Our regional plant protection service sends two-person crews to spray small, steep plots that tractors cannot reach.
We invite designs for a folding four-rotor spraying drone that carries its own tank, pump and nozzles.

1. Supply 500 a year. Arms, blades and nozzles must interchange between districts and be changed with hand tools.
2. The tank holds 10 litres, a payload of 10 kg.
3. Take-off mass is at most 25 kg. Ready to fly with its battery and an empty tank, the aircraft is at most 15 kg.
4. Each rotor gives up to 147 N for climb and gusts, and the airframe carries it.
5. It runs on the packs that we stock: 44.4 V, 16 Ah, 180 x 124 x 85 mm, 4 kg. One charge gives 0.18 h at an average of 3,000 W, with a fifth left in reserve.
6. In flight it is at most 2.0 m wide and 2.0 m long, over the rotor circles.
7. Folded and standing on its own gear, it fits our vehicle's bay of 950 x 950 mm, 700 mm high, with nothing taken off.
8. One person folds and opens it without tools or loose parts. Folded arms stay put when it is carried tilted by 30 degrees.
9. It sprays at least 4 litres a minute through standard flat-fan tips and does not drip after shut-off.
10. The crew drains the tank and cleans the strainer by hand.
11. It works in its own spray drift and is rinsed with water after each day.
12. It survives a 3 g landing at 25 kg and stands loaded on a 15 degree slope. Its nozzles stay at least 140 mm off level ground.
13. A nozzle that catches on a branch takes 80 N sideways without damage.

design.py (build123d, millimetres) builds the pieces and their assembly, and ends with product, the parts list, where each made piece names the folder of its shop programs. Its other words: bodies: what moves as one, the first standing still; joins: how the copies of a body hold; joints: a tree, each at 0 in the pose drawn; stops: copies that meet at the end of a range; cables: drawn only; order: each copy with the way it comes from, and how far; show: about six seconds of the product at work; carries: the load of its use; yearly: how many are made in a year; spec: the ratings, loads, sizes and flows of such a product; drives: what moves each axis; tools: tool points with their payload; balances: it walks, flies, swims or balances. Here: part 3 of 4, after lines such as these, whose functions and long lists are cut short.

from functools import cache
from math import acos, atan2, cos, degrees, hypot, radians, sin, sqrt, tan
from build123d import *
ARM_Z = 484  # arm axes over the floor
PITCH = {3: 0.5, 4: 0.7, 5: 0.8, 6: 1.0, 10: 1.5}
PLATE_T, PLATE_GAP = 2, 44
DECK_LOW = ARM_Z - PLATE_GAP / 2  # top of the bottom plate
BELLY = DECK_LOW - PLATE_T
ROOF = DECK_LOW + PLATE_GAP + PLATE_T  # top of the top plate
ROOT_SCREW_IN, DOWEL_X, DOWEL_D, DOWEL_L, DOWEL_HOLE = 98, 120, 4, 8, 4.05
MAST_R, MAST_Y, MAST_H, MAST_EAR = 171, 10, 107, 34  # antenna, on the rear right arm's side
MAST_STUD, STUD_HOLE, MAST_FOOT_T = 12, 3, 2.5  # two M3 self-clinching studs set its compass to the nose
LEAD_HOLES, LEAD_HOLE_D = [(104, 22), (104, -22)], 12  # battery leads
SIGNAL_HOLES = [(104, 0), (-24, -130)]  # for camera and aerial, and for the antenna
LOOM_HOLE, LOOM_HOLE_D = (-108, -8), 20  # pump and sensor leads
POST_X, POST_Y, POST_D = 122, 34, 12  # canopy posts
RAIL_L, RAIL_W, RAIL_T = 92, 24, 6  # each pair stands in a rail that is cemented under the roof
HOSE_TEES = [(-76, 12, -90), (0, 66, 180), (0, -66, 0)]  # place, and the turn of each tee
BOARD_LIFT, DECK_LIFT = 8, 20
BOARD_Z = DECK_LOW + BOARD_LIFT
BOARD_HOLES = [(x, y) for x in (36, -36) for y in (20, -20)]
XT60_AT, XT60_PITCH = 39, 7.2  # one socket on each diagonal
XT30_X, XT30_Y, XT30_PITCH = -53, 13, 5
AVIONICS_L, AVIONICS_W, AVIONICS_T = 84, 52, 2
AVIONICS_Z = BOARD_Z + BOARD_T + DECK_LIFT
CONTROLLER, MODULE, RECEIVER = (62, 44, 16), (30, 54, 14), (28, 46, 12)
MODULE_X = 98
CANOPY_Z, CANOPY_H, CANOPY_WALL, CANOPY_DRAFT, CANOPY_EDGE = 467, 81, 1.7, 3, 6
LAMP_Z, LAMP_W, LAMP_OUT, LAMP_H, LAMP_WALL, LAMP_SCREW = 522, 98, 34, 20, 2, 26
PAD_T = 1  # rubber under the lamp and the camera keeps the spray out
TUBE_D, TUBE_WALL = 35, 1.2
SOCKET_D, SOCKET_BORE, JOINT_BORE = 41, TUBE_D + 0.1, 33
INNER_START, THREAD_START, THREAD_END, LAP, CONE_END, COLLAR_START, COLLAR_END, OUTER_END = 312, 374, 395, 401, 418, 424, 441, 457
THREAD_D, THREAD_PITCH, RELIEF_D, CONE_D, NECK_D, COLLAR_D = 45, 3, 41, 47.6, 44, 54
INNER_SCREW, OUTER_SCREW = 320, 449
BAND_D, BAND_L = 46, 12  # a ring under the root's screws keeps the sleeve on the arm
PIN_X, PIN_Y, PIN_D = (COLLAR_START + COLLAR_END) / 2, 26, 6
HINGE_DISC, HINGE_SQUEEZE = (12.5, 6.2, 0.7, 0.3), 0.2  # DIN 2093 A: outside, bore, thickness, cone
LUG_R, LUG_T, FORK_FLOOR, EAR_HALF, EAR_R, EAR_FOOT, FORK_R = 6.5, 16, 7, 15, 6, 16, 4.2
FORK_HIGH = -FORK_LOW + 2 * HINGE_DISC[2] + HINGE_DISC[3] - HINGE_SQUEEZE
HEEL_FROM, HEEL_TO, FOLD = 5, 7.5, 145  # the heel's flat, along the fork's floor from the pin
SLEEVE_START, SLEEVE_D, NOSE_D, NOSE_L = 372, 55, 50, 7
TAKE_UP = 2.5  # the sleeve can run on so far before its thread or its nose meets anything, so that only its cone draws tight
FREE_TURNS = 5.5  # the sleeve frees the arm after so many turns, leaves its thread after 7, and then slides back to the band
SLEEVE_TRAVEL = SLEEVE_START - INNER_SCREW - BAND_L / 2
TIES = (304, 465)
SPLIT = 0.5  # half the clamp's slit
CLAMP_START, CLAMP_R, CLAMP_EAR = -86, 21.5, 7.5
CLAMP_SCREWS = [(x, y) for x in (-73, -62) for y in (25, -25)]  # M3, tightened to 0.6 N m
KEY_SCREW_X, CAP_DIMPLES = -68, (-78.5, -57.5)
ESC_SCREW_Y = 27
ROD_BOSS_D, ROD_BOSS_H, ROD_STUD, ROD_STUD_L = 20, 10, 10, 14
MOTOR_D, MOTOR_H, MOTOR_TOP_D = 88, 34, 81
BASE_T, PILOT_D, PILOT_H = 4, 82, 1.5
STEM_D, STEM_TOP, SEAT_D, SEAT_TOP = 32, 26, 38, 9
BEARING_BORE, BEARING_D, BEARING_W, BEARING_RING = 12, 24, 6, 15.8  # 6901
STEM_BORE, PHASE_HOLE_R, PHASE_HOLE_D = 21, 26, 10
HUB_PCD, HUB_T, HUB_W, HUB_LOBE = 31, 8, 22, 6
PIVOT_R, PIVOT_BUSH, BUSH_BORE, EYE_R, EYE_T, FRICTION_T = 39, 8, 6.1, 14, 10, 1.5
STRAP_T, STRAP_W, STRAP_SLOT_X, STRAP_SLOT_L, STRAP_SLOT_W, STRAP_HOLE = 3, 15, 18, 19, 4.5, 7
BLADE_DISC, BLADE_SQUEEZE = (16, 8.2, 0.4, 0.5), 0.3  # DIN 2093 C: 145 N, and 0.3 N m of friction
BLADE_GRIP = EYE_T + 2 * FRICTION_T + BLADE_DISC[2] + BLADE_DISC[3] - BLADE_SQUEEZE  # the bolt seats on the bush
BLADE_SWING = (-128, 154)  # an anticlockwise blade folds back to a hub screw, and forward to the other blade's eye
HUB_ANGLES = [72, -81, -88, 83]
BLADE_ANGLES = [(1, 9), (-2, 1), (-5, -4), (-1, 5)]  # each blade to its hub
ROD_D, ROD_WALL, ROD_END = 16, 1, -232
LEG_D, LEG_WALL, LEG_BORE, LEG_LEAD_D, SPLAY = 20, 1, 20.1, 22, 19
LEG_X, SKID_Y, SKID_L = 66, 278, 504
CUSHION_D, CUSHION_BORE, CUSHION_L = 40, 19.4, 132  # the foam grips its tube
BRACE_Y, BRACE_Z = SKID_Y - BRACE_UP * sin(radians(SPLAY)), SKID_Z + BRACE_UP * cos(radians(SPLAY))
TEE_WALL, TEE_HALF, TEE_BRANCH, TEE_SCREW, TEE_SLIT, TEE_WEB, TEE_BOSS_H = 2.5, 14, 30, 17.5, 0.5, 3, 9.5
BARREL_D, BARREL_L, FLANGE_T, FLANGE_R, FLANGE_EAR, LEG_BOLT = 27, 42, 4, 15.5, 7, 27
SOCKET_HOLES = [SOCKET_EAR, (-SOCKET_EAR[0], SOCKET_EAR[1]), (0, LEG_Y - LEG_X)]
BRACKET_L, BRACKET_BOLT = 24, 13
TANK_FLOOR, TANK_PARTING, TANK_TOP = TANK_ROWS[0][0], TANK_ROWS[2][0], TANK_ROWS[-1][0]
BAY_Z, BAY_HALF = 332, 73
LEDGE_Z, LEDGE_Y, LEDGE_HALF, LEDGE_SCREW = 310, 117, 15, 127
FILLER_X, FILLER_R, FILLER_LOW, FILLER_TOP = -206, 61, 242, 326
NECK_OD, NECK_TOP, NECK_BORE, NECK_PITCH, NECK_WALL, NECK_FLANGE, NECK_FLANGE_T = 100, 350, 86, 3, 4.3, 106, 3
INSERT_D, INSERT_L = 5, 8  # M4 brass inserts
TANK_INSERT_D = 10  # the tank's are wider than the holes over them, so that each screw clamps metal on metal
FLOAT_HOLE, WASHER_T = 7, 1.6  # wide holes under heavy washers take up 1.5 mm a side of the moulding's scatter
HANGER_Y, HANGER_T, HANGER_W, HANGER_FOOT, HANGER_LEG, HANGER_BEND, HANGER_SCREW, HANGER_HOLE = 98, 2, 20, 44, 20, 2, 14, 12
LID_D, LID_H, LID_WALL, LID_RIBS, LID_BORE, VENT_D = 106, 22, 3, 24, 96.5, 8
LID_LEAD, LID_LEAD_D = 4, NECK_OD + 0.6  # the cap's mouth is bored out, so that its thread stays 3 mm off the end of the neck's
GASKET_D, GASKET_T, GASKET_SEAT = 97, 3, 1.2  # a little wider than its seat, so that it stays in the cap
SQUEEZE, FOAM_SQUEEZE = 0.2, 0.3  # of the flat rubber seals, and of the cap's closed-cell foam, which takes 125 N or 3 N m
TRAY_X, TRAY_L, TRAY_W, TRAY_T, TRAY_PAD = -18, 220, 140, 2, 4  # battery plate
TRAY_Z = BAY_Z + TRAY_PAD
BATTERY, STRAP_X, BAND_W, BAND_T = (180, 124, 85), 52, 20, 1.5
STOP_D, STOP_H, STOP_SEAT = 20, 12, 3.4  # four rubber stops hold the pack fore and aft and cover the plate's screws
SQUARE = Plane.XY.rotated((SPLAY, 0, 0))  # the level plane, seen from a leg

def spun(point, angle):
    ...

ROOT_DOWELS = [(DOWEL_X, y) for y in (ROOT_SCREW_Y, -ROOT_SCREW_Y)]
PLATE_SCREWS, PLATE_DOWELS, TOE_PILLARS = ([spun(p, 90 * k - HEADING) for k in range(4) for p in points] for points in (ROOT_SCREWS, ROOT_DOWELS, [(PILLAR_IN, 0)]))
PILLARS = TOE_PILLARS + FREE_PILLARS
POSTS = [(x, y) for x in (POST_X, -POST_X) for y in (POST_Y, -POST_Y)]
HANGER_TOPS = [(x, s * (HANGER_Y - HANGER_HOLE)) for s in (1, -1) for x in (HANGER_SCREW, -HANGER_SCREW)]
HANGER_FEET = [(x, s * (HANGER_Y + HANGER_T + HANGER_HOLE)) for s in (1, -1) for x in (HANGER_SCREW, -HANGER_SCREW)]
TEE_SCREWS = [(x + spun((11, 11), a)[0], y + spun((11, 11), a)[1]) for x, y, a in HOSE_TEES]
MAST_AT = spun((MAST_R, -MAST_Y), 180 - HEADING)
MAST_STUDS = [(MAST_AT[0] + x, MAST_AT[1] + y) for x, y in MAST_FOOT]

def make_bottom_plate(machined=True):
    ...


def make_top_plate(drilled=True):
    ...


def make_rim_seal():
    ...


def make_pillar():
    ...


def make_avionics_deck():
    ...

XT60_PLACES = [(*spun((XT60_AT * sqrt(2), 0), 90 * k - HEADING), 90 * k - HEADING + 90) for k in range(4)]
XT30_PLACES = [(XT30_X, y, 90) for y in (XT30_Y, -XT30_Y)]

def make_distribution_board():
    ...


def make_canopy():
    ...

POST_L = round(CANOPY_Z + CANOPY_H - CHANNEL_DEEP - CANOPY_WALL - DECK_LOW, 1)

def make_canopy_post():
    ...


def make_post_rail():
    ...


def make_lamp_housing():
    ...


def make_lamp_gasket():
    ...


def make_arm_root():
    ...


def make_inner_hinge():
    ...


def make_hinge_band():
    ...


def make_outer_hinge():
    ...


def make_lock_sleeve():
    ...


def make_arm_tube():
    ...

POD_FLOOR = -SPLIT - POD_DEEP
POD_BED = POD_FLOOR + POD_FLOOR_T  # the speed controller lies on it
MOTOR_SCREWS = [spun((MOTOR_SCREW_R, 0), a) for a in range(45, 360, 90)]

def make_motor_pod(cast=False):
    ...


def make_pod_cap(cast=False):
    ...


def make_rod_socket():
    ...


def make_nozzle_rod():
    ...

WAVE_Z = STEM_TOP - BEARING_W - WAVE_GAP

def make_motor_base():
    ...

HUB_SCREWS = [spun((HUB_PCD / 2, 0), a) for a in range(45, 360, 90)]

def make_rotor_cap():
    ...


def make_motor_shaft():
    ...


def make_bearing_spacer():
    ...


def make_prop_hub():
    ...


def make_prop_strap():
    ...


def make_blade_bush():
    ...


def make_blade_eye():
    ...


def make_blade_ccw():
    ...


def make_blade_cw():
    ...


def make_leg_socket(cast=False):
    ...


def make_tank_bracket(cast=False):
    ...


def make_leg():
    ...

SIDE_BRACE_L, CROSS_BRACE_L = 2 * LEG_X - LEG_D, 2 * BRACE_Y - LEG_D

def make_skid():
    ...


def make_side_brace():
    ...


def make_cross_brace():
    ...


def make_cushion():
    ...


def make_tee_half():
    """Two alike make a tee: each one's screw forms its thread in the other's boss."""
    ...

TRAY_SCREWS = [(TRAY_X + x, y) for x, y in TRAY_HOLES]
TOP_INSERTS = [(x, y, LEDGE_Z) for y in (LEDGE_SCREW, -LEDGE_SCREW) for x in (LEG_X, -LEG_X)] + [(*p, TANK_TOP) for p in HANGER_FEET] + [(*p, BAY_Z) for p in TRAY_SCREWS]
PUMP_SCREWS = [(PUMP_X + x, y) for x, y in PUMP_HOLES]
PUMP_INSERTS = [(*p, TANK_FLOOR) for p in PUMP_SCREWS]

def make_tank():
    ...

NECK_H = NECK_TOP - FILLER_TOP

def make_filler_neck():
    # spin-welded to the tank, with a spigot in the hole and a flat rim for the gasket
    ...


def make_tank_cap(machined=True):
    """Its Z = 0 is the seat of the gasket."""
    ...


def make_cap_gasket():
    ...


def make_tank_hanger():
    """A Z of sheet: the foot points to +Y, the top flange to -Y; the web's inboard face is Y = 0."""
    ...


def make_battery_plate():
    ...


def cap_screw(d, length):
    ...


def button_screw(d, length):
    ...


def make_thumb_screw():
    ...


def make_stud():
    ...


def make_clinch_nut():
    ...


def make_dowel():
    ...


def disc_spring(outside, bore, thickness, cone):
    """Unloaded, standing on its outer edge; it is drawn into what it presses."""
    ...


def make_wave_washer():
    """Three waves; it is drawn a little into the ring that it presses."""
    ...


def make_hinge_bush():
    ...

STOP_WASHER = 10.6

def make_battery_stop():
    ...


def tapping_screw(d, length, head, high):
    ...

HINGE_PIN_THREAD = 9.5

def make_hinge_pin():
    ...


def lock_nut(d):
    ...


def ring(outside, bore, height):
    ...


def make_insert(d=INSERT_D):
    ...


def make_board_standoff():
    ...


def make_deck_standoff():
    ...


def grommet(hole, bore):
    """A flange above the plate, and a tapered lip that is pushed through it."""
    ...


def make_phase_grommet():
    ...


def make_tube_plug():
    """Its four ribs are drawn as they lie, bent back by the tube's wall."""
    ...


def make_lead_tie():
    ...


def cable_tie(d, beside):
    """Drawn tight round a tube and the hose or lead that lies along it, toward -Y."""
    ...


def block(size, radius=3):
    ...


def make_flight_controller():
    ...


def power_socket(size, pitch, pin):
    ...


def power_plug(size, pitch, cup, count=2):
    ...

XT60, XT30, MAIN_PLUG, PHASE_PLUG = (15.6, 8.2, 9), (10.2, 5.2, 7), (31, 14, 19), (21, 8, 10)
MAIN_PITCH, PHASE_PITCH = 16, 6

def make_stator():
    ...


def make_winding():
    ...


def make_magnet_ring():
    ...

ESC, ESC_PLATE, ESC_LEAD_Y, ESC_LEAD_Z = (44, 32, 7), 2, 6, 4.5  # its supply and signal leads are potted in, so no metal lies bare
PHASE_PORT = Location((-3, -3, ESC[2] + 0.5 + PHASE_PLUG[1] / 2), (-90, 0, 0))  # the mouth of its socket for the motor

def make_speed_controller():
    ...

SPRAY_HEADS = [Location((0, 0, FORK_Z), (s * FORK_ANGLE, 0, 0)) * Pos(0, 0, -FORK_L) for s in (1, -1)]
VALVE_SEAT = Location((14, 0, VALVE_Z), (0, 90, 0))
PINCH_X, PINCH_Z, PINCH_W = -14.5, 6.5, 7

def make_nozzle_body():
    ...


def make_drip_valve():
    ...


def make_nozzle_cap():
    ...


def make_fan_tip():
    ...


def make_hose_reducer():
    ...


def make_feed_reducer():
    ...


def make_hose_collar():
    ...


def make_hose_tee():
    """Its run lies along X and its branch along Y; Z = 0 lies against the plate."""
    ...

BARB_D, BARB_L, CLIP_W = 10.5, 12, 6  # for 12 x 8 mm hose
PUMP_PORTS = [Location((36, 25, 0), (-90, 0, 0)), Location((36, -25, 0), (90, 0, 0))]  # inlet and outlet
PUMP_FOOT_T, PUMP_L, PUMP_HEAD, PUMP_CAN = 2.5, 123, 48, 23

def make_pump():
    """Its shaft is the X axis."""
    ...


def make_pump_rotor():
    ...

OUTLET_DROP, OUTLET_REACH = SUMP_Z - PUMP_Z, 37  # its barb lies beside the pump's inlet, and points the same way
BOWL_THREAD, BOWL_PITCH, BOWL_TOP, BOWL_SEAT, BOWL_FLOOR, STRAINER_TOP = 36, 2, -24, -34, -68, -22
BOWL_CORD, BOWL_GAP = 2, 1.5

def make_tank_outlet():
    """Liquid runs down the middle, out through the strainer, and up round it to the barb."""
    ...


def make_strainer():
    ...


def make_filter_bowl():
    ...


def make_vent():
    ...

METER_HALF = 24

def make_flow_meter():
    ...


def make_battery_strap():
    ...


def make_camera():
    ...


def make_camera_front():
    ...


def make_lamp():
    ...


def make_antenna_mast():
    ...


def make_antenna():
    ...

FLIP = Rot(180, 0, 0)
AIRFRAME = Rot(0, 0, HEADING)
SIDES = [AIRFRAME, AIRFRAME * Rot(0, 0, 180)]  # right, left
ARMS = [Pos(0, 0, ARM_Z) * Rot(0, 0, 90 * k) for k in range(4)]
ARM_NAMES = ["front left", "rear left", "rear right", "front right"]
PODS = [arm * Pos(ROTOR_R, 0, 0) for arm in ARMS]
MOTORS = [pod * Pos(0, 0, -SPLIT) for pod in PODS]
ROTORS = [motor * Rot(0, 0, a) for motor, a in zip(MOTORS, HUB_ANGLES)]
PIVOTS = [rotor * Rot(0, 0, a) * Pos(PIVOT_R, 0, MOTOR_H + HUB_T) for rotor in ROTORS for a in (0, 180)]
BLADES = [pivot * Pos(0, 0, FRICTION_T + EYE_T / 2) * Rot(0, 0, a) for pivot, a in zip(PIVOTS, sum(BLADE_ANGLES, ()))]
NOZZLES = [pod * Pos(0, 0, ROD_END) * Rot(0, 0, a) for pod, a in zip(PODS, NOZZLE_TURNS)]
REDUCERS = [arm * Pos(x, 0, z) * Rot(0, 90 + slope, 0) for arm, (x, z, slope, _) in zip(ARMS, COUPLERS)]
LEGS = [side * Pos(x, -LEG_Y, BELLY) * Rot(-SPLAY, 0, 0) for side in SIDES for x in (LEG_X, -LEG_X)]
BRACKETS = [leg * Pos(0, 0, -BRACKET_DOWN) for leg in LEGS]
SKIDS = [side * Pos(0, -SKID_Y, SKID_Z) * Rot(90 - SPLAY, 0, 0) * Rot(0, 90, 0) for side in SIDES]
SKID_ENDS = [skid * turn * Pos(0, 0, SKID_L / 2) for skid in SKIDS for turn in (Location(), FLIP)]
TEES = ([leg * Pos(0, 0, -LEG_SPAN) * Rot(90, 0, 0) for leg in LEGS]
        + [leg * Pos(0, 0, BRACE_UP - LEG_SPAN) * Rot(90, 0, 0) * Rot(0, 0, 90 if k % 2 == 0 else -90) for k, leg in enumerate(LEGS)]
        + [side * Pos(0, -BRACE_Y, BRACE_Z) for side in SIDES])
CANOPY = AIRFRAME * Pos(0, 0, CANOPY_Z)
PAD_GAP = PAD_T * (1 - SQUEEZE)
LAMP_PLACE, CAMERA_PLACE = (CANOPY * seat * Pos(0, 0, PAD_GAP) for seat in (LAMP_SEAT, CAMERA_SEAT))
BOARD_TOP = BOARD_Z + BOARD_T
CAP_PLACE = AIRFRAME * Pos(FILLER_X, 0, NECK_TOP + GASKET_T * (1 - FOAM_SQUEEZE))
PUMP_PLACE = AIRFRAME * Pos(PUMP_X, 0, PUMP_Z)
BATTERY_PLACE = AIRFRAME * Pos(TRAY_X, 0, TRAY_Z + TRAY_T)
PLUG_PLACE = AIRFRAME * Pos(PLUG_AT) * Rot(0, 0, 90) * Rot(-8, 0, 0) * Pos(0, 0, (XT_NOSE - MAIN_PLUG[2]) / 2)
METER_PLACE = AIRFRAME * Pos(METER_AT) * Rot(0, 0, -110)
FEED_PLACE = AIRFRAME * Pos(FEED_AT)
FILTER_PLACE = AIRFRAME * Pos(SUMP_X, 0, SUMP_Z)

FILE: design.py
BARBS = [FILTER_PLACE * Location((0, OUTLET_REACH - BARB_L, -OUTLET_DROP), (-90, 0, 0)), *(PUMP_PLACE * port for port in PUMP_PORTS),
         *(METER_PLACE * Rot(0, a, 0) * Pos(0, 0, METER_HALF - BARB_L) for a in (-90, 90))]  # tank, pump in and out, flow meter in and out
SOCKET_PLACE = BATTERY_PLACE * Pos(BATTERY[0] / 2 + 20, 0, 50) * Rot(0, 0, 90) * FLIP
MAST_PLACE = AIRFRAME * Pos(*MAST_AT, ROOF)
LEG_TIE_DOWN, MAST_TIE_UP = 75, 28


def on_frame(points, z, turn=Location()):
    return [AIRFRAME * Pos(p[0], p[1], z) * Rot(0, 0, p[2] if len(p) > 2 else 0) * turn for p in points]


def each(places, *offsets):
    return [place * offset for place in places for offset in offsets]


def barrel_r(z, length):
    """The radius of a drafted barrel, z along it from the leg's flange."""
    return BARREL_D / 2 + 0.1 - (0.7 * (z + 10) / (length + 10) if length == BARREL_L else 0.6 * (z + 8) / (length + 8))


def across(x, d=SOCKET_D):
    return [Location((x, s * d / 2, 0), (-90 * s, 0, 0)) for s in (1, -1)]


def leg_bolts(side):
    """Two through each leg, their heads (side 1) facing away from its neighbour and their nuts (side -1) toward it."""
    return [place * Location((s * barrel_r(abs(z) - 3.5, length), 0, z), (0, s * 90, 0)) for leg, bracket, s in zip(LEGS, BRACKETS, (side, -side) * 2)
            for place, z, length in ((leg, -LEG_BOLT, BARREL_L), (bracket, BRACKET_BOLT, BRACKET_L))]


BELLY_SCREWS = [p for p in PLATE_SCREWS if abs(p[1]) < ROOT_SCREW_IN]  # those that carry no leg socket
HINGE_DISCS = [Pos(PIN_X, PIN_Y, FORK_HIGH + HINGE_SQUEEZE - n * HINGE_DISC[2]) * FLIP for n in (1, 0)]
TEE_HALVES = each(TEES, Location(), Rot(0, 180, 0))
STAINLESS = {"material": "stainless steel A2", "finish": "stainless steel"}
BLACK_ANODISED, BLACK_CAST, BLACK_PLASTIC, CARBON = "black anodised", "black paint", "black plastic", "#2b2a2e plastic"
ALUMINIUM, LAMINATE, NYLON, DIE_CAST = "aluminium 6061-T6", "phenolic laminate", "PA6-GF30", "aluminium A380"


def thread(male, d, start, end, pitch=None):
    return {"male": male, "d": d, "pitch": pitch or PITCH[d], "from": list(start), "to": list(end)}


def made(material, finish, **more):
    return {"material": material, "finish": finish, **more}


def unit(name, material, finish, grams, **more):
    return {"bought": name, "material": material, "finish": finish, "grams": grams, **more}


def standard(name):
    return {"bought": name, **STAINLESS}


STATOR_NAME = "wound outrunner stator 8120, 36 slots, 115 KV, 48 V 80 A"
NOZZLE_NAME = "twin-head spray nozzle with anti-drip valve and 110-015 flat fan tips"
PUMP_NAME = "brushless motor 48 V 60 W with controller and diaphragm pump head, 5 l/min, IP67"
BATTERY_NAME = "lithium polymer battery 12S 44.4 V 16 Ah 15C, 30C for 10 s, with protection, fuse and thermistor"
FILTER_NAME = "spin-weld suction filter for 12 mm hose, with screw-off bowl and 100 mesh strainer"
STOP_NAME = "rubber buffer 20 x 12 with a steel washer moulded in, for an M4 screw"
CAMERA_NAME, REDUCER_NAME, ANTENNA_NAME = "FPV camera 12 V 1 W", "push-in reducer 8 to 6 mm", "GNSS antenna with compass, 5 V, on its mast"

# name: how it is drawn, its places, and what it is. Every screw in a metal thread has a locking nut or medium threadlocker
PIECES = {
    "Bottom plate": (make_bottom_plate, on_frame([(0, 0)], BELLY), made(ALUMINIUM, BLACK_ANODISED)),
    "Top plate": (make_top_plate, on_frame([(0, 0)], ROOF - PLATE_T), made(ALUMINIUM, BLACK_ANODISED)),
    "Pillar": (make_pillar, on_frame(PILLARS, DECK_LOW), made(ALUMINIUM, BLACK_ANODISED)),
    "Avionics deck": (make_avionics_deck, on_frame([(0, 0)], AVIONICS_Z), made(LAMINATE, CARBON)),
    "Distribution board": (make_distribution_board, on_frame([(0, 0)], BOARD_Z), made("FR4", "green")),
    "Canopy": (make_canopy, [CANOPY], made("ASA", "#ff6a14 plastic")),
    "Canopy post": (make_canopy_post, on_frame(POSTS, DECK_LOW), made("ABS", BLACK_PLASTIC)),
    "Lamp housing": (make_lamp_housing, [LAMP_PLACE], made("ASA", BLACK_PLASTIC)),
    "Lamp gasket": (make_lamp_gasket, [LAMP_PLACE * Pos(0, 0, -(PAD_T + PAD_GAP) / 2)], made("rubber EPDM", "black rubber")),
    "Arm root": (make_arm_root, ARMS, made(DIE_CAST, "#2b2a2e paint")),
    "Inner hinge": (make_inner_hinge, ARMS, made(ALUMINIUM, BLACK_ANODISED, threads=[thread(True, THREAD_D, (THREAD_START + 2, 0, 0), (THREAD_END, 0, 0), THREAD_PITCH)])),
    "Outer hinge": (make_outer_hinge, ARMS, made(ALUMINIUM, BLACK_ANODISED)),
    "Lock sleeve": (make_lock_sleeve, ARMS, made(ALUMINIUM, BLACK_ANODISED, threads=[thread(False, THREAD_D, (SLEEVE_START, 0, 0), (LAP - 2 - TAKE_UP, 0, 0), THREAD_PITCH)])),
    "Arm tube": (make_arm_tube, ARMS, made("aluminium 7075-T6", BLACK_ANODISED)),
    "Motor pod": (make_motor_pod, PODS, made(DIE_CAST, BLACK_CAST, threads=[thread(False, ROD_STUD, (0, 0, POD_FLOOR - ROD_BOSS_H), (0, 0, POD_BED))])),
    "Pod cap": (make_pod_cap, PODS, made(DIE_CAST, BLACK_CAST)),
    "Rod socket": (make_rod_socket, each(PODS, Pos(0, 0, POD_FLOOR - ROD_BOSS_H)), made(ALUMINIUM, BLACK_ANODISED, threads=[thread(True, ROD_STUD, (0, 0, 3), (0, 0, ROD_STUD_L))])),
    "Nozzle rod": (make_nozzle_rod, each(PODS, Pos(0, 0, ROD_END)), made(ALUMINIUM, BLACK_ANODISED)),
    "Motor base": (make_motor_base, MOTORS, made(ALUMINIUM, BLACK_ANODISED)),
    "Rotor cap": (make_rotor_cap, ROTORS, made(ALUMINIUM, BLACK_ANODISED)),
    "Motor shaft": (make_motor_shaft, ROTORS, made("stainless steel 303", "stainless steel")),
    "Bearing spacer": (make_bearing_spacer, each(ROTORS, Pos(0, 0, BEARING_W - PILOT_H)), made(ALUMINIUM, "aluminium")),
    "Prop hub": (make_prop_hub, each(ROTORS, Pos(0, 0, MOTOR_H)), made("aluminium 7075-T6", BLACK_ANODISED)),
    "Prop strap": (make_prop_strap, each(ROTORS, Pos(0, 0, MOTOR_H + HUB_T + BLADE_GRIP)), made("aluminium 7075-T6", BLACK_ANODISED)),
    "Blade bush": (make_blade_bush, PIVOTS, made("stainless steel 303", "stainless steel")),
    "Blade CW": (make_blade_cw, BLADES[0:2] + BLADES[4:6], made(NYLON, "#3a3a42 plastic")),
    "Blade CCW": (make_blade_ccw, BLADES[2:4] + BLADES[6:8], made(NYLON, "#3a3a42 plastic")),
    "Leg socket": (make_leg_socket, LEGS, made(DIE_CAST, BLACK_CAST)),
    "Tank bracket": (make_tank_bracket, BRACKETS, made(DIE_CAST, BLACK_CAST)),
    "Leg": (make_leg, LEGS, made(ALUMINIUM, BLACK_ANODISED)),
    "Skid": (make_skid, each(SKIDS, Pos(0, 0, -SKID_L / 2)), made(ALUMINIUM, BLACK_ANODISED)),

    "Side brace": (make_side_brace, each(SIDES, Location((-SIDE_BRACE_L / 2, -BRACE_Y, BRACE_Z), (0, 90, 0))), made(ALUMINIUM, BLACK_ANODISED)),
    "Cross brace": (make_cross_brace, [AIRFRAME * Location((0, -CROSS_BRACE_L / 2, BRACE_Z), (-90, 0, 0))], made(ALUMINIUM, BLACK_ANODISED)),
    "Tee half": (make_tee_half, TEE_HALVES, made(NYLON, BLACK_PLASTIC)),
    "Cushion": (make_cushion, each(SKID_ENDS, Pos(0, 0, 2 - CUSHION_L)), made("foam", "#2a2a2c foam")),
    "Tank": (make_tank, [AIRFRAME], made("HDPE", "#f0f0f4 plastic")),
    "Filler neck": (make_filler_neck, on_frame([(FILLER_X, 0)], FILLER_TOP), made("HDPE", "#f0f0f4 plastic", threads=[thread(True, NECK_OD, (0, 0, 8), (0, 0, NECK_H), NECK_PITCH)])),
    "Tank cap": (make_tank_cap, [CAP_PLACE], made("PP", "#1668d8 plastic", threads=[thread(False, NECK_OD, (0, 0, -6), (0, 0, LID_WALL - LID_H + LID_LEAD), NECK_PITCH)])),
    "Cap gasket": (make_cap_gasket, [CAP_PLACE * Pos(0, 0, -GASKET_T * (1 - FOAM_SQUEEZE / 2))], made("foam", "white foam")),  # closed-cell polyethylene
    "Tank hanger": (make_tank_hanger, each(SIDES, Pos(0, HANGER_Y, TANK_TOP)), made("aluminium 5052-H32", BLACK_ANODISED)),
    "Battery plate": (make_battery_plate, on_frame([(TRAY_X, 0)], TRAY_Z), made(LAMINATE, CARBON)),
    "Rim seal": (make_rim_seal, on_frame([(0, 0, a) for a in range(0, 360, 90)], DECK_LOW), made("foam", "#1c1c1e foam")),  # closed-cell EPDM
    "Post rail": (make_post_rail, on_frame([(POST_X, 0), (-POST_X, 0)], DECK_LOW + POST_L - RAIL_T), made("ABS", BLACK_PLASTIC)),
    "Hinge band": (make_hinge_band, each(ARMS, Pos(INNER_SCREW, 0, 0)), made(ALUMINIUM, BLACK_ANODISED)),
    "Blade eye": (make_blade_eye, BLADES, made("brass C360", "brass")),

    "Stator": (make_stator, MOTORS, unit(STATOR_NAME, "electrical steel", "steel", 215)),
    "Winding": (make_winding, MOTORS, unit(STATOR_NAME, "enamelled copper", "copper", 125)),
    "Magnet ring": (make_magnet_ring, ROTORS, unit("outrunner motor rotor ring 8120, 42 magnets", "steel and neodymium", "black paint", 128)),
    "Bearing outer": (lambda: ring(BEARING_D, BEARING_RING + 0.2, BEARING_W), each(MOTORS, Pos(0, 0, -PILOT_H), Pos(0, 0, STEM_TOP - BEARING_W)), {"bought": "BEARING 6901"}),
    "Bearing inner": (lambda: ring(BEARING_RING, BEARING_BORE, BEARING_W), each(MOTORS, Pos(0, 0, -PILOT_H), Pos(0, 0, STEM_TOP - BEARING_W)), {"bought": "BEARING 6901"}),
    "Wave washer": (make_wave_washer, each(MOTORS, Pos(0, 0, WAVE_Z)), unit("wave spring washer for bearing 6901, 23.6 x 20.4 x 0.3, 40 N", "stainless spring steel 301", "stainless steel", 0.26, flexible=True)),
    "Speed controller": (make_speed_controller, each(PODS, Pos(0, 0, POD_BED)), unit("potted FOC speed controller 12S 48 V 80 A, IP67", "aluminium and epoxy", "#1c3a2a plastic", 70)),
    "Phase plug": (lambda: power_plug(PHASE_PLUG, PHASE_PITCH, 4.4, 3), each(PODS, Pos(0, 0, POD_BED) * PHASE_PORT), unit("sealed three-pole motor plug 60 A, IP67", "PA66", BLACK_PLASTIC, 6)),
    "Nozzle body": (make_nozzle_body, NOZZLES, unit(NOZZLE_NAME, "PA66", BLACK_PLASTIC, 22)),
    "Drip valve": (make_drip_valve, each(NOZZLES, VALVE_SEAT), unit(NOZZLE_NAME, "PP", BLACK_PLASTIC, 10)),
    "Nozzle cap": (make_nozzle_cap, each(NOZZLES, *SPRAY_HEADS), unit(NOZZLE_NAME, "PP", "#0aa878 plastic", 4)),
    "Fan tip": (make_fan_tip, each(NOZZLES, *SPRAY_HEADS), unit(NOZZLE_NAME, "POM", "#d8b020 plastic", 1)),
    "Hose reducer": (make_hose_reducer, REDUCERS, unit(REDUCER_NAME, "PBT", BLACK_PLASTIC, 5)),
    "Hose collar": (make_hose_collar, REDUCERS, unit(REDUCER_NAME, "POM", "#3c8cf0 plastic", 1)),
    "Feed reducer": (make_feed_reducer, [FEED_PLACE], unit("push-in reducer 12 to 8 mm", "PBT", BLACK_PLASTIC, 12)),
    # each is drawn with the hose wall that it squeezes on its barb
    "Hose clip": (lambda: ring(14.5, BARB_D, CLIP_W), each(BARBS, Pos(0, 0, 3)), unit("ear clamp 14.5 mm", "stainless steel A2", "stainless steel", 2)),
    "Hose tee": (make_hose_tee, on_frame(HOSE_TEES, BELLY), unit("push-in union tee 8 mm", "PBT", BLACK_PLASTIC, 12)),
    "Pump": (make_pump, [PUMP_PLACE], unit(PUMP_NAME, "PA66 and aluminium", BLACK_PLASTIC, 290)),
    "Pump rotor": (make_pump_rotor, [PUMP_PLACE], unit(PUMP_NAME, "steel", "steel", 100)),
    "Tank outlet": (make_tank_outlet, [FILTER_PLACE], unit(FILTER_NAME, "HDPE", "white plastic", 26, threads=[thread(True, BOWL_THREAD, (0, 0, BOWL_TOP), (0, 0, BOWL_SEAT), BOWL_PITCH)])),
    "Strainer": (make_strainer, [FILTER_PLACE * Pos(0, 0, BOWL_FLOOR)], unit(FILTER_NAME, "PP", "#0aa878 plastic", 4)),
    "Filter bowl": (make_filter_bowl, [FILTER_PLACE], unit(FILTER_NAME, "PP", "white plastic", 13, threads=[thread(False, BOWL_THREAD, (0, 0, BOWL_TOP - 1), (0, 0, BOWL_SEAT - BOWL_GAP), BOWL_PITCH)])),
    "Bowl seal": (lambda: Torus(BOWL_THREAD / 2 - BOWL_GAP, BOWL_CORD / 2), [FILTER_PLACE * Pos(0, 0, BOWL_SEAT - BOWL_GAP / 2)], unit(FILTER_NAME, "rubber FKM", "black rubber", 0.6)),
    "Cap vent": (make_vent, [CAP_PLACE], unit("tank breather valve for an 8 mm hole", "PP", "white plastic", 2)),
    "Flow meter": (make_flow_meter, [METER_PLACE], unit("turbine flow sensor 5 V, 0.3 to 6 l/min, 12 mm hose", "POM", "#eee6e4 plastic", 28)),
    "Battery": (lambda: block(BATTERY, 5), [BATTERY_PLACE], unit(BATTERY_NAME, "lithium polymer", "#26282c plastic", 3950)),
    "Battery socket": (lambda: power_socket(MAIN_PLUG, MAIN_PITCH, 8), [SOCKET_PLACE], unit("two-pole anti-spark socket, 8 mm contacts, 150 A, 300 A for 10 s", "PA66", BLACK_PLASTIC, 24)),
    "Battery stop": (make_battery_stop, on_frame(TRAY_SCREWS, TRAY_Z + TRAY_T), unit(STOP_NAME, "rubber", "black rubber", 3.36)),
    "Stop washer": (lambda: ring(STOP_WASHER, 4.3, 1), on_frame(TRAY_SCREWS, TRAY_Z + TRAY_T + STOP_SEAT - 1), unit(STOP_NAME, "zinc steel", "zinc steel", 0.58)),
    "Battery strap": (make_battery_strap, each([BATTERY_PLACE], Pos(STRAP_X, 0), Pos(-STRAP_X, 0)), unit("hook and loop strap 20 x 500", "fabric", "black fabric", 9, flexible=True)),
    "Main plug": (lambda: power_plug(MAIN_PLUG, MAIN_PITCH, 8), [PLUG_PLACE], unit("two-pole cable plug, 8 mm contacts, 150 A, 300 A for 10 s", "PA66", "#f2b632 plastic", 24)),
    "Arm socket": (lambda: power_socket(XT60, XT60_PITCH, 4.4), on_frame(XT60_PLACES, BOARD_TOP), unit("XT60 board socket 60 A", "PA66", "#f2b632 plastic", 4)),
    "Arm plug": (lambda: power_plug(XT60, XT60_PITCH, 4.4), on_frame(XT60_PLACES, BOARD_TOP + XT60[2]), unit("XT60 cable plug 60 A", "PA66", "#f2b632 plastic", 4)),
    "Service socket": (lambda: power_socket(XT30, XT30_PITCH, 1.7), on_frame(XT30_PLACES, BOARD_TOP), unit("XT30 board socket 15 A", "PA66", "#f2b632 plastic", 1)),
    "Service plug": (lambda: power_plug(XT30, XT30_PITCH, 2.4), on_frame(XT30_PLACES, BOARD_TOP + XT30[2]), unit("XT30 cable plug 15 A", "PA66", "#f2b632 plastic", 1)),
    "Flight controller": (make_flight_controller, on_frame([(0, 0)], AVIONICS_Z + AVIONICS_T), unit("spray flight controller 5 V 3 W, three IMUs, two barometers, coated boards", "aluminium", "dark grey paint", 70)),
    "Power module": (lambda: block(MODULE), on_frame([(-MODULE_X, 0)], ROOF), unit("potted power module 12S to 5 V 3 A and 12 V 2 A", "aluminium", "dark grey paint", 40)),
    "Receiver": (lambda: block(RECEIVER), on_frame([(MODULE_X, 0)], ROOF), unit("radio and video link receiver 2.4 GHz, 12 V 2 W", "ABS", BLACK_PLASTIC, 20)),
    "Camera": (make_camera, [CAMERA_PLACE], unit(CAMERA_NAME, "aluminium", "aluminium", 12, threads=[thread(False, 3, (0, 0, 0), (0, 0, 6))])),
    "Camera front": (make_camera_front, [CAMERA_PLACE * Pos(0, 0, 13)], unit(CAMERA_NAME, "ABS", BLACK_PLASTIC, 2)),
    "Camera washer": (lambda: ring(15, 3.2, PAD_T), [CAMERA_PLACE * Pos(0, 0, -(PAD_T + PAD_GAP) / 2)], unit("sealing washer 3.2 x 15 x 1", "rubber EPDM", "black rubber", 0.2)),
    "Status lamp": (make_lamp, [LAMP_PLACE * Pos(0, 0, LAMP_OUT)], unit("RGB LED status lamp 10 mm, 5 V 0.3 W", "PC", "clear", 2)),
    "Antenna mast": (make_antenna_mast, [MAST_PLACE], unit(ANTENNA_NAME, "aluminium and carbon", BLACK_ANODISED, 20)),
    "Antenna": (make_antenna, [MAST_PLACE * Pos(0, 0, MAST_H)], unit(ANTENNA_NAME, "ABS", "white plastic", 38)),

    "Hinge pin": (make_hinge_pin, each(ARMS, Pos(PIN_X, PIN_Y, EAR_HALF)), unit("shoulder screw 6 x 30, M5", "stainless steel A2", "blackened steel", 10.5,
                                                                              threads=[thread(True, 5, (0, 0, -2 * EAR_HALF), (0, 0, -2 * EAR_HALF - HINGE_PIN_THREAD))])),
    "Hinge bush": (make_hinge_bush, each(ARMS, Pos(PIN_X, PIN_Y, LUG_T / 2), Pos(PIN_X, PIN_Y, -LUG_T / 2) * FLIP), unit("flanged bronze bush 6 x 8 x 7, flange 12 x 1", "phosphor bronze", "bronze", 1.9)),
    "Hinge spring": (lambda: disc_spring(*HINGE_DISC), each(ARMS, *HINGE_DISCS), unit("disc spring DIN 2093 A, 12.5 x 6.2 x 0.7, 660 N", "stainless spring steel 301", "stainless steel", 0.51, flexible=True)),
    "Hinge nut": (lambda: lock_nut(5), each(ARMS, Pos(PIN_X, PIN_Y, -EAR_HALF) * FLIP), standard("ISO7040 M5")),
    "Root screw": (lambda: cap_screw(3, 8), each(ARMS, *across(INNER_SCREW, BAND_D)), standard("ISO4762 M3x8")),
    "Root dowel": (make_dowel, each(ARMS, *[turn * Pos(*p, PLATE_GAP / 2 + PLATE_T - DOWEL_L) for turn in (Location(), FLIP) for p in ROOT_DOWELS]), standard("ISO2338 4x8")),
    "Tube screw": (lambda: button_screw(3, 5), each(ARMS, *across(OUTER_SCREW)), standard("ISO7380 M3x5")),
    "Clamp screw": (lambda: cap_screw(3, 14), each(PODS, *[Pos(*p, SPLIT + CLAMP_EAR) for p in CLAMP_SCREWS]), standard("ISO4762 M3x14")),
    "Key screw": (lambda: button_screw(3, 6), each(PODS, Pos(KEY_SCREW_X, 0, CLAMP_R + 0.5)), standard("ISO7380 M3x6")),
    "Motor screw": (lambda: cap_screw(4, 35), each(PODS, *[Pos(*p, POD_FLOOR) * FLIP for p in MOTOR_SCREWS]), standard("ISO4762 M4x35")),
    "Controller screw": (lambda: button_screw(3, 6), each(PODS, *[Pos(0, y, POD_BED + ESC_PLATE) for y in (ESC_SCREW_Y, -ESC_SCREW_Y)]), standard("ISO7380 M3x6")),
    "Nozzle screw": (lambda: cap_screw(3, 12), each(NOZZLES, Location((PINCH_X, PINCH_W / 2, PINCH_Z), (-90, 0, 0))), standard("ISO4762 M3x12")),
    "Nozzle nut": (lambda: lock_nut(3), each(NOZZLES, Location((PINCH_X, -PINCH_W / 2, PINCH_Z), (90, 0, 0))), standard("ISO10511 M3")),
    "Shaft washer": (lambda: ring(15, 5.3, 1), each(ROTORS, Pos(0, 0, -PILOT_H - 1)), unit("large or penny washer ISO7093 M5, 15 x 1", "stainless steel A2", "stainless steel", 1.2)),
    "Shaft screw": (lambda: button_screw(5, 10), each(ROTORS, Pos(0, 0, -PILOT_H - 1) * FLIP), standard("ISO7380 M5x10")),
    "Hub screw": (lambda: cap_screw(3, 14), each(ROTORS, *[Pos(*p, MOTOR_H + HUB_T) for p in HUB_SCREWS]), standard("ISO4762 M3x14")),
    "Friction washer": (lambda: ring(18, 8.4, FRICTION_T), each(PIVOTS, Location(), Pos(0, 0, FRICTION_T + EYE_T)), unit("nylon washer 8.4 x 18 x 1.5", "PA66", BLACK_PLASTIC, 0.34)),
    "Blade spring": (lambda: disc_spring(*BLADE_DISC), each(PIVOTS, Pos(0, 0, EYE_T + 2 * FRICTION_T)),
                     unit("disc spring DIN 2093 C, 16 x 8.2 x 0.4, 154 N", "stainless spring steel 301", "stainless steel", 0.47, flexible=True)),
    "Blade washer": (lambda: ring(12, 6.4, 1.6), each(PIVOTS, Pos(0, 0, BLADE_GRIP + STRAP_T)), standard("ISO7089 M6")),
    "Blade bolt": (lambda: cap_screw(6, 25), each(PIVOTS, Pos(0, 0, BLADE_GRIP + STRAP_T + 1.6)), standard("ISO4762 M6x25")),
    "Root tie": (lambda: cable_tie(TUBE_D, 8), each(ARMS, Pos(TIES[0], 0, 0) * Rot(90, 0, 0) * Rot(0, 90, 0)), unit("cable tie 2.5 x 160, nylon, 80 N", "PA66", "white plastic", 0.5, flexible=True)),
    "Tube tie": (lambda: cable_tie(TUBE_D, 8), each(ARMS, Pos(TIES[1], 0, 0) * Rot(90, 0, 0) * Rot(0, -90, 0)), unit("cable tie 2.5 x 160, nylon, 80 N", "PA66", "white plastic", 0.5, flexible=True)),
    "Leg tie": (lambda: cable_tie(LEG_D, 5), each(LEGS[:2], Pos(0, 0, -LEG_TIE_DOWN) * Rot(0, 0, 150)), unit("cable tie 2.5 x 100, nylon, 80 N", "PA66", "white plastic", 0.3, flexible=True)),
    "Mast tie": (lambda: cable_tie(8, 3), [MAST_PLACE * Pos(0, 0, MAST_TIE_UP)], unit("cable tie 2.5 x 100, nylon, 80 N", "PA66", "white plastic", 0.15, flexible=True)),
    "Lead tie": (make_lead_tie, on_frame(LEAD_HOLES, DECK_LOW + 2), unit("cable tie 2.5 x 100, nylon, 80 N", "PA66", BLACK_PLASTIC, 0.1, flexible=True)),  # on the grommets, they take a pull on the plug
    "Top screw": (lambda: button_screw(4, 8), on_frame(PLATE_SCREWS + PILLARS, ROOF), standard("ISO7380 M4x8")),
    "Belly screw": (lambda: button_screw(4, 8), on_frame(BELLY_SCREWS, BELLY, FLIP), standard("ISO7380 M4x8")),
    "Socket screw": (lambda: cap_screw(4, 12), each(LEGS, *[SQUARE.location * Pos(*p, -FLANGE_T) * FLIP for p in SOCKET_HOLES]), standard("ISO4762 M4x12")),
    "Leg bolt": (lambda: cap_screw(4, 35), leg_bolts(1), standard("ISO4762 M4x35")),
    "Leg nut": (lambda: lock_nut(4), leg_bolts(-1), standard("ISO10511 M4")),
    "Tee screw": (lambda: tapping_screw(3.5, 13, 6.9, 2.6), each(TEE_HALVES, Pos(TEE_SCREW, TEE_SCREW, TEE_SLIT + TEE_WEB)), standard("TAPPING 3.5x13")),
    "Skid plug": (make_tube_plug, SKID_ENDS, unit("tube end plug or cap, plug for tube dia. 20 x 1-2", "polyethylene", BLACK_PLASTIC, 1.5)),
    "Tank insert": (lambda: make_insert(TANK_INSERT_D), [AIRFRAME * Pos(p) for p in TOP_INSERTS] + [AIRFRAME * Pos(p) * FLIP for p in PUMP_INSERTS],
                    unit("knurled brass insert for polyethylene tanks, M4, 10 x 8", "brass", "brass", 4.5, threads=[thread(False, 4, (0, 0, 0), (0, 0, -INSERT_L))])),
    "Tank washer": (lambda: ring(12, 4.3, WASHER_T), on_frame([p[:2] for p in TOP_INSERTS[:4]], LEDGE_Z + FLANGE_T) + on_frame(HANGER_FEET, TANK_TOP + HANGER_T)
                    + on_frame(PUMP_SCREWS, TANK_FLOOR - PUMP_FOOT_T, FLIP),
                    unit("heavy washer DIN 7349, 4.3 x 12 x 1.6", "stainless steel A2", "stainless steel", 1.25)),
    "Bracket screw": (lambda: cap_screw(4, 12), on_frame([p[:2] for p in TOP_INSERTS[:4]], LEDGE_Z + FLANGE_T + WASHER_T), standard("ISO4762 M4x12")),
    "Tank screw": (lambda: button_screw(4, 10), on_frame(HANGER_FEET, TANK_TOP + HANGER_T + WASHER_T) + on_frame(PUMP_SCREWS, TANK_FLOOR - PUMP_FOOT_T - WASHER_T, FLIP), standard("ISO7380 M4x10")),
    "Plate spacer": (lambda: ring(12, 4.3, TRAY_PAD), on_frame(TRAY_SCREWS, BAY_Z), unit("nylon spacer 4.3 x 12 x 4", "PA66", BLACK_PLASTIC, 0.5)),
    "Plate screw": (lambda: button_screw(4, 16), on_frame(TRAY_SCREWS, TRAY_Z + TRAY_T + STOP_SEAT), standard("ISO7380 M4x16")),
    "Hanger screw": (lambda: button_screw(4, 8), on_frame(HANGER_TOPS, DECK_LOW), standard("ISO7380 M4x8")),
    "Hanger nut": (make_clinch_nut, on_frame(HANGER_TOPS, BELLY - HANGER_T, FLIP), standard("CLINCH M4")),
    "Post insert": (make_insert, on_frame(POSTS, DECK_LOW, FLIP), {"bought": "INSERT M4x8"}),
    "Post screw": (make_thumb_screw, on_frame(POSTS, BELLY, FLIP), unit("knurled thumb screw M4 x 10, with collar, head 16 x 9.5", "stainless steel 303", "stainless steel", 8.5,
                                                                       threads=[thread(True, 4, (0, 0, 0), (0, 0, -10))])),
    "Board standoff": (make_board_standoff, on_frame(BOARD_HOLES, DECK_LOW), unit("hexagon standoff M3 x 8, female-female, 5.5 across flats, brass", "brass", "brass", 1.41,
                       threads=[thread(False, 3, (0, 0, 0), (0, 0, 4)), thread(False, 3, (0, 0, BOARD_LIFT), (0, 0, 4))])),
    "Deck standoff": (make_deck_standoff, on_frame(BOARD_HOLES, BOARD_TOP), unit("male-female hexagon standoff M3 x 20 + 6, 5.5 across flats, brass", "brass", "brass", 4.45,
                      threads=[thread(True, 3, (0, 0, -0.75), (0, 0, -6)), thread(False, 3, (0, 0, DECK_LIFT), (0, 0, DECK_LIFT - 6))])),
    "Deck screw": (lambda: button_screw(3, 5), on_frame(BOARD_HOLES, BELLY, FLIP) + on_frame(BOARD_HOLES, AVIONICS_Z + AVIONICS_T), standard("ISO7380 M3x5")),
    "Hose tee screw": (lambda: button_screw(3, 12), on_frame(TEE_SCREWS, BELLY - 4, FLIP), standard("ISO7380 M3x12")),
    "Hose tee nut": (lambda: lock_nut(3), on_frame(TEE_SCREWS, DECK_LOW), standard("ISO10511 M3")),
    "Lead grommet": (lambda: grommet(LEAD_HOLE_D, 7), on_frame(LEAD_HOLES + SIGNAL_HOLES, DECK_LOW), unit("push-in rubber grommet, 12 mm hole, 7 mm bore, 2 mm panel", "rubber", "black rubber", 1, flexible=True)),
    "Loom grommet": (lambda: grommet(LOOM_HOLE_D, 14), on_frame([LOOM_HOLE], DECK_LOW), unit("push-in rubber grommet, 20 mm hole, 14 mm bore, 2 mm panel", "rubber", "black rubber", 2, flexible=True)),
    "Phase grommet": (make_phase_grommet, each(MOTORS, Pos(-PHASE_HOLE_R, 0)), unit("push-in rubber grommet, 10 mm hole, 8 mm bore, 5.5 mm panel", "rubber", "black rubber", 0.3, flexible=True)),
    "Mast stud": (make_stud, on_frame(MAST_STUDS, ROOF - PLATE_T), standard("STUD M3x10")),
    "Mast nut": (lambda: lock_nut(3), on_frame(MAST_STUDS, ROOF + MAST_FOOT_T), standard("ISO10511 M3")),
    "Camera screw": (lambda: button_screw(3, 8), [CAMERA_PLACE * Pos(0, 0, -PAD_GAP - CANOPY_WALL) * FLIP], standard("ISO7380 M3x8")),
    "Lamp screw": (lambda: tapping_screw(2.9, 9.5, 5.5, 2.4), each([LAMP_PLACE], *[Pos(x, 0, -PAD_GAP - CANOPY_WALL) * FLIP for x in (LAMP_SCREW, -LAMP_SCREW)]), standard("TAPPING 2.9x9.5")),
}


def copies(name):
    draw, places, _ = PIECES[name]
    piece = draw()
    return [place * piece for place in places]


if __name__ == "__main__":
    assembly = Compound(children=[
        *copies("Bottom plate"),  # Bottom plate
        *copies("Top plate"),  # Top plate
        *copies("Pillar"),  # Pillar
        *copies("Avionics deck"),  # Avionics deck
        *copies("Distribution board"),  # Distribution board
        *copies("Canopy"),  # Canopy
        *copies("Canopy post"),  # Canopy post
        *copies("Lamp housing"),  # Lamp housing
        *copies("Lamp gasket"),  # Lamp gasket
        *copies("Arm root"),  # Arm root
        *copies("Inner hinge"),  # Inner hinge
        *copies("Outer hinge"),  # Outer hinge
        *copies("Lock sleeve"),  # Lock sleeve
        *copies("Arm tube"),  # Arm tube
        *copies("Motor pod"),  # Motor pod
        *copies("Pod cap"),  # Pod cap
        *copies("Rod socket"),  # Rod socket
        *copies("Nozzle rod"),  # Nozzle rod
        *copies("Motor base"),  # Motor base
        *copies("Rotor cap"),  # Rotor cap
        *copies("Motor shaft"),  # Motor shaft
        *copies("Bearing spacer"),  # Bearing spacer
        *copies("Prop hub"),  # Prop hub
        *copies("Prop strap"),  # Prop strap
        *copies("Blade bush"),  # Blade bush
        *copies("Blade CW"),  # Blade CW
        *copies("Blade CCW"),  # Blade CCW
        *copies("Leg socket"),  # Leg socket
        *copies("Tank bracket"),  # Tank bracket
        *copies("Leg"),  # Leg
        *copies("Skid"),  # Skid
        *copies("Side brace"),  # Side brace
        *copies("Cross brace"),  # Cross brace
        *copies("Tee half"),  # Tee half
        *copies("Cushion"),  # Cushion
        *copies("Tank"),  # Tank
        *copies("Filler neck"),  # Filler neck
        *copies("Tank cap"),  # Tank cap
        *copies("Cap gasket"),  # Cap gasket
        *copies("Tank hanger"),  # Tank hanger
        *copies("Battery plate"),  # Battery plate
        *copies("Rim seal"),  # Rim seal
        *copies("Post rail"),  # Post rail
        *copies("Hinge band"),  # Hinge band
        *copies("Blade eye"),  # Blade eye
        *copies("Stator"),  # Stator
        *copies("Winding"),  # Winding
        *copies("Magnet ring"),  # Magnet ring
        *copies("Bearing outer"),  # Bearing outer
        *copies("Bearing inner"),  # Bearing inner
        *copies("Wave washer"),  # Wave washer
        *copies("Speed controller"),  # Speed controller
        *copies("Phase plug"),  # Phase plug
        *copies("Nozzle body"),  # Nozzle body
        *copies("Drip valve"),  # Drip valve
        *copies("Nozzle cap"),  # Nozzle cap
        *copies("Fan tip"),  # Fan tip
        *copies("Hose reducer"),  # Hose reducer
        *copies("Hose collar"),  # Hose collar
        *copies("Feed reducer"),  # Feed reducer
        *copies("Hose clip"),  # Hose clip
        *copies("Hose tee"),  # Hose tee
        *copies("Pump"),  # Pump
        *copies("Pump rotor"),  # Pump rotor
        *copies("Tank outlet"),  # Tank outlet
        *copies("Strainer"),  # Strainer
        *copies("Filter bowl"),  # Filter bowl
        *copies("Bowl seal"),  # Bowl seal
        *copies("Cap vent"),  # Cap vent
        *copies("Flow meter"),  # Flow meter
        *copies("Battery"),  # Battery
        *copies("Battery socket"),  # Battery socket
        *copies("Battery stop"),  # Battery stop
        *copies("Stop washer"),  # Stop washer
        *copies("Battery strap"),  # Battery strap
        *copies("Main plug"),  # Main plug
        *copies("Arm socket"),  # Arm socket
        *copies("Arm plug"),  # Arm plug
        *copies("Service socket"),  # Service socket
        *copies("Service plug"),  # Service plug
        *copies("Flight controller"),  # Flight controller
        *copies("Power module"),  # Power module
        *copies("Receiver"),  # Receiver
        *copies("Camera"),  # Camera
        *copies("Camera front"),  # Camera front
        *copies("Camera washer"),  # Camera washer
        *copies("Status lamp"),  # Status lamp
        *copies("Antenna mast"),  # Antenna mast
        *copies("Antenna"),  # Antenna
        *copies("Hinge pin"),  # Hinge pin
        *copies("Hinge bush"),  # Hinge bush
        *copies("Hinge spring"),  # Hinge spring
        *copies("Hinge nut"),  # Hinge nut
        *copies("Root screw"),  # Root screw
        *copies("Root dowel"),  # Root dowel
        *copies("Tube screw"),  # Tube screw
        *copies("Clamp screw"),  # Clamp screw
        *copies("Key screw"),  # Key screw
        *copies("Motor screw"),  # Motor screw
        *copies("Controller screw"),  # Controller screw
        *copies("Nozzle screw"),  # Nozzle screw
        *copies("Nozzle nut"),  # Nozzle nut
        *copies("Shaft washer"),  # Shaft washer
        *copies("Shaft screw"),  # Shaft screw
        *copies("Hub screw"),  # Hub screw
        *copies("Friction washer"),  # Friction washer
        *copies("Blade spring"),  # Blade spring
        *copies("Blade washer"),  # Blade washer
        *copies("Blade bolt"),  # Blade bolt
        *copies("Root tie"),  # Root tie
        *copies("Tube tie"),  # Tube tie
        *copies("Leg tie"),  # Leg tie
        *copies("Mast tie"),  # Mast tie
        *copies("Lead tie"),  # Lead tie
        *copies("Top screw"),  # Top screw
        *copies("Belly screw"),  # Belly screw
        *copies("Socket screw"),  # Socket screw
        *copies("Leg bolt"),  # Leg bolt
        *copies("Leg nut"),  # Leg nut
        *copies("Tee screw"),  # Tee screw
        *copies("Skid plug"),  # Skid plug
        *copies("Tank insert"),  # Tank insert
        *copies("Tank washer"),  # Tank washer
        *copies("Bracket screw"),  # Bracket screw
        *copies("Tank screw"),  # Tank screw
        *copies("Plate spacer"),  # Plate spacer
        *copies("Plate screw"),  # Plate screw
        *copies("Hanger screw"),  # Hanger screw
        *copies("Hanger nut"),  # Hanger nut
        *copies("Post insert"),  # Post insert
        *copies("Post screw"),  # Post screw
        *copies("Board standoff"),  # Board standoff
        *copies("Deck standoff"),  # Deck standoff
        *copies("Deck screw"),  # Deck screw
        *copies("Hose tee screw"),  # Hose tee screw
        *copies("Hose tee nut"),  # Hose tee nut
        *copies("Lead grommet"),  # Lead grommet
        *copies("Loom grommet"),  # Loom grommet
        *copies("Phase grommet"),  # Phase grommet
        *copies("Mast stud"),  # Mast stud
        *copies("Mast nut"),  # Mast nut
        *copies("Camera screw"),  # Camera screw
        *copies("Lamp screw"),  # Lamp screw
    ])


# ---------------------------------------------------------------- bodies, joints, cables and assembly

def named(name, k=None, of=4):
    """All copies of a piece, or the share that belongs to the k-th of so many like groups."""
    every = [f"{name}-{n + 1}" for n in range(len(PIECES[name][1]))]
    share = len(every) // of
    return every if k is None else every[k * share:(k + 1) * share]


def one(name, k=0):
    return f"{name}-{k + 1}"


def place_of(copy):
    name, _, n = copy.rpartition("-")
    return PIECES[name][1][int(n) - 1]


def point(place, *local):
    return [round(v, 3) for v in (place * Pos(*local or (0, 0, 0))).position]


def way(place, *local):
    return [round(v, 6) for v in ((place * Pos(*local)).position - place.position).normalized()]


BLADE_COPIES = [*named("Blade CW")[:2], *named("Blade CCW")[:2], *named("Blade CW")[2:], *named("Blade CCW")[2:]]
ON_ARM = ["Outer hinge", "Hinge spring", "Hinge pin", "Hinge nut", "Tube screw", "Arm tube", "Tube tie", "Motor pod", "Pod cap", "Clamp screw", "Key screw", "Speed controller", "Controller screw", "Motor base", "Motor screw",
          "Phase plug", "Phase grommet", "Stator", "Winding", "Bearing outer", "Wave washer", "Rod socket", "Nozzle rod", "Nozzle body", "Nozzle screw", "Nozzle nut", "Drip valve", "Nozzle cap", "Fan tip", "Hose reducer", "Hose collar"]
ON_ROTOR = ["Rotor cap", "Magnet ring", "Motor shaft", "Bearing inner", "Bearing spacer", "Shaft washer", "Shaft screw", "Prop hub", "Hub screw", "Prop strap", "Blade bush", "Friction washer", "Blade spring", "Blade washer", "Blade bolt"]

VERTICAL, BELOW = [0, 0, 1], [0, 0, -1]
UNLOCKED, UNSCREWED = -360 * FREE_TURNS, -360 * SLEEVE_TRAVEL / THREAD_PITCH
SPIN = [-1, 1, -1, 1]  # anticlockwise from above is positive

bodies, joints, stops, joins, drives = {"frame": ["Bottom plate-1"]}, [], [], [], []
STOWED = []
for k, arm in enumerate(ARM_NAMES):
    bodies[f"{arm} sleeve"] = named("Lock sleeve", k)
    bodies[f"{arm} arm"] = [copy for name in ON_ARM for copy in named(name, k)]
    bodies[f"{arm} rotor"] = [copy for name in ON_ROTOR for copy in named(name, k)]
    square = 90 if HUB_ANGLES[k] > 0 else -90  # the hub stands across the arm, and both blades lie back along it
    STOWED.append({f"{arm} rotor": square - HUB_ANGLES[k], f"{arm} blade 1": square - BLADE_ANGLES[k][0], f"{arm} blade 2": -square - BLADE_ANGLES[k][1], f"{arm} lock": UNLOCKED})
    joints += [
        {"name": f"{arm} lock", "type": "screw", "on": "frame", "moves": f"{arm} sleeve", "at": point(ARMS[k], LAP, 0, 0), "axis": way(ARMS[k], 1, 0, 0), "pitch": THREAD_PITCH, "range": [UNSCREWED, 0], "comes_out": True},
        {"name": f"{arm} fold", "type": "hinge", "on": "frame", "moves": f"{arm} arm", "at": point(ARMS[k], PIN_X, PIN_Y, 0), "axis": VERTICAL, "range": [0, FOLD], "after": STOWED[k],
         "holds_by": [named("Hinge bush", k)[1], one("Outer hinge", k)]},  # pressed by the disc springs; the sleeve locks the open arm
        {"name": f"{arm} rotor", "type": "hinge", "on": f"{arm} arm", "moves": f"{arm} rotor", "at": point(MOTORS[k]), "axis": VERTICAL}]
    stops += [{"joint": f"{arm} fold", "at": at, "between": [one("Outer hinge", k), one("Inner hinge", k)]} for at in (0, FOLD)]
    stops.append({"joint": f"{arm} lock", "at": UNSCREWED, "between": [one("Lock sleeve", k), one("Hinge band", k)]})
    # 0.083 N m an ampere: 2.4 N m (7 kg of thrust) at 29 A, 5 N m at 60 A; 4400 rpm under that load on a pack at 41 V, and the speed controller holds it there
    drives.append({"joint": f"{arm} rotor", "by": [one("Stator", k), one("Magnet ring", k)], "rated": 2.4, "peak": 5, "speed": 26400, "brake": False})
    for n, posed in enumerate(BLADE_ANGLES[k]):
        blade, name = BLADE_COPIES[2 * k + n], f"{arm} blade {n + 1}"
        bodies[name] = [blade, one("Blade eye", 2 * k + n)]
        joins.append([blade, one("Blade eye", 2 * k + n), "overmould"])
        joints.append({"name": name, "type": "hinge", "on": f"{arm} rotor", "moves": name, "at": point(BLADES[2 * k + n]), "axis": VERTICAL, "range": sorted(SPIN[k] * end - posed for end in BLADE_SWING),
                       "holds_by": [named("Friction washer", k)[2 * n + 1], blade]})  # pressed by the disc spring
    joins += [[one(a, k), one(b, k), how] for a, b, how in [
        ("Arm root", "Inner hinge", "glue"), ("Arm tube", "Outer hinge", "glue"), ("Motor pod", "Arm tube", "clamp"), ("Pod cap", "Arm tube", "clamp"), ("Nozzle rod", "Rod socket", "glue"),
        ("Nozzle body", "Nozzle rod", "clamp"), ("Stator", "Motor base", "glue"), ("Magnet ring", "Rotor cap", "glue"), ("Motor shaft", "Rotor cap", "press"),
        ("Phase grommet", "Motor base", "snap"), ("Root tie", "Arm root", "tie"), ("Tube tie", "Arm tube", "tie"), ("Arm socket", "Arm plug", "press"), ("Speed controller", "Phase plug", "press")]]  # the plugs hold by their sprung contacts
    joins += [[copy, one(seat, k), "press"] for name, seat in (("Hinge bush", "Inner hinge"), ("Root dowel", "Arm root")) for copy in named(name, k)]
    joins += [[named("Bearing outer", k)[0], one("Motor base", k), "press"], [one("Rim seal", k), "Bottom plate-1", "glue"], [one("Hanger nut", k), one("Tank hanger", k // 2), "press"],
              [one("Lead grommet", k), "Bottom plate-1", "snap"], [one("Canopy post", k), one("Post rail", k // 2), "glue"]]
    joins += [[one("Arm socket", k), "Distribution board-1", "solder"], [one("Post insert", k), one("Canopy post", k), "press"],
              [one("Cushion", k), one("Skid", k // 2), "press"], [one("Skid plug", k), one("Skid", k // 2), "press"]]
bodies["pump rotor"] = ["Pump rotor-1"]
joints.append({"name": "pump", "type": "hinge", "on": "frame", "moves": "pump rotor", "at": point(PUMP_PLACE), "axis": way(PUMP_PLACE, 1, 0, 0)})
drives.append({"joint": "pump", "by": ["Pump-1", "Pump rotor-1"], "rated": 0.15, "peak": 0.3, "speed": 18000, "brake": False})

TEE_TUBES = ([(one("Skid", k // 2), one("Leg", k)) for k in range(4)] + [(one("Leg", k), one("Side brace", k // 2)) for k in range(4)] + [(one("Side brace", k), "Cross brace-1") for k in range(2)])
joins += [[half, gripped, "clamp"] for k, pair in enumerate(TEE_TUBES) for half in named("Tee half", k, len(TEES)) for gripped in pair]
joins += [[copy, "Tank-1", "press"] for copy in named("Tank insert")]  # knurled, and melted in like the posts' inserts
joins += [[clip, barb, "crimp"] for clip, barb in zip(named("Hose clip"), ["Tank outlet-1", "Pump-1", "Pump-1", "Flow meter-1", "Flow meter-1"])]
joins += [[one(a, k), b or one(c, k), how] for k in range(2) for a, b, c, how in [
    ("Service socket", "Distribution board-1", "", "solder"), ("Service plug", "", "Service socket", "press"), ("Leg tie", "", "Leg", "tie"),
    ("Post rail", "Canopy-1", "", "glue"), ("Mast stud", "Top plate-1", "", "press"), ("Battery strap", "Battery-1", "", "tie")]]  # the straps close by hook and loop
joins += [[copy, "Tank-1", "weld"] for copy in ("Filler neck-1", "Tank outlet-1")]  # by spinning
joins += [["Loom grommet-1", "Bottom plate-1", "snap"], ["Cap vent-1", "Tank cap-1", "snap"], ["Status lamp-1", "Lamp housing-1", "glue"], ["Mast tie-1", "Antenna mast-1", "tie"],
          ["Flight controller-1", "Avionics deck-1", "glue"], ["Power module-1", "Top plate-1", "glue"], ["Receiver-1", "Top plate-1", "glue"]]  # the last three on adhesive foam tape, which is not drawn


def cable(d, finish, *runs):
    """runs: a body, a place, then points in that place's coordinates."""
    stations = [(body, Vector(point(place, *p))) for body, place, *points in runs for p in points]
    through = []
    for n, (body, at) in enumerate(stations):
        before, after = stations[max(n - 1, 0)][1], stations[min(n + 1, len(stations) - 1)][1]
        heading = sum(((b - a).normalized() for a, b in ((before, at), (at, after)) if (b - a).length), Vector())
        through.append([body, list(at), [round(v, 4) for v in heading.normalized()]])
    return {"d": d, "finish": finish, "through": through}


# Supply rails
#   44.4 V, 75 A in hover, 119 A at the drives' rating, 243 A for seconds: battery with its fuse, the pack's leads and socket, the 150 A plug (300 A for 10 s), two 8 AWG leads, distribution board
#   44.4 V, 18 A in hover, 60 A at most, to each 80 A speed controller: XT60, two 12 AWG leads through root, hinge and tube; three phase leads (60 A) go on from its plug to the stator
#   44.4 V, 2 A to the pump's own controller, and 1 A to the power module: an XT30 and a 5 A fuse each
#   5 V, 3 A from the power module: flight controller, and from it antenna, flow meter and status lamp
#   12 V, 2 A from the power module: receiver, and from it the camera
# The arms' leads lie in a braided sleeve at the fold
# Signals: flight controller to each speed controller (throttle and telemetry), pump, flow meter, antenna, lamp and receiver. The rotors have no encoder and no brake.
RED, BLACK, GREY, HOSE = "red rubber", "black rubber", "grey rubber", "#c4ccc4 plastic"
PLUG_TOP = BOARD_TOP + 2 * XT60[2] + 3 - ARM_Z
ESC_END, ESC_LEAD = -ESC[0] / 2, POD_BED + ESC_LEAD_Z
PHASE_LOOP_Z = -8  # the motor's leads lie in a turn round the pod, so that it lifts 80 mm with its plug in
FC_Z = AVIONICS_Z + AVIONICS_T + 8
FC_SIDE, FC_END = CONTROLLER[1] / 2 - 4, CONTROLLER[0] / 2 - 4
COIL_START, COIL_END, COIL_R, COIL_TURNS = 160, 298, 9.5, 3


def coil(phase):
    """The three leads of an arm lie in a loose twist in its root. It pays out 85 mm; the fold takes 65."""
    steps = 6 * COIL_TURNS
    return [(COIL_START + (COIL_END - COIL_START) * n / steps, *spun((COIL_R, 0), phase + 60 * n)) for n in range(steps + 1)]


cables = []
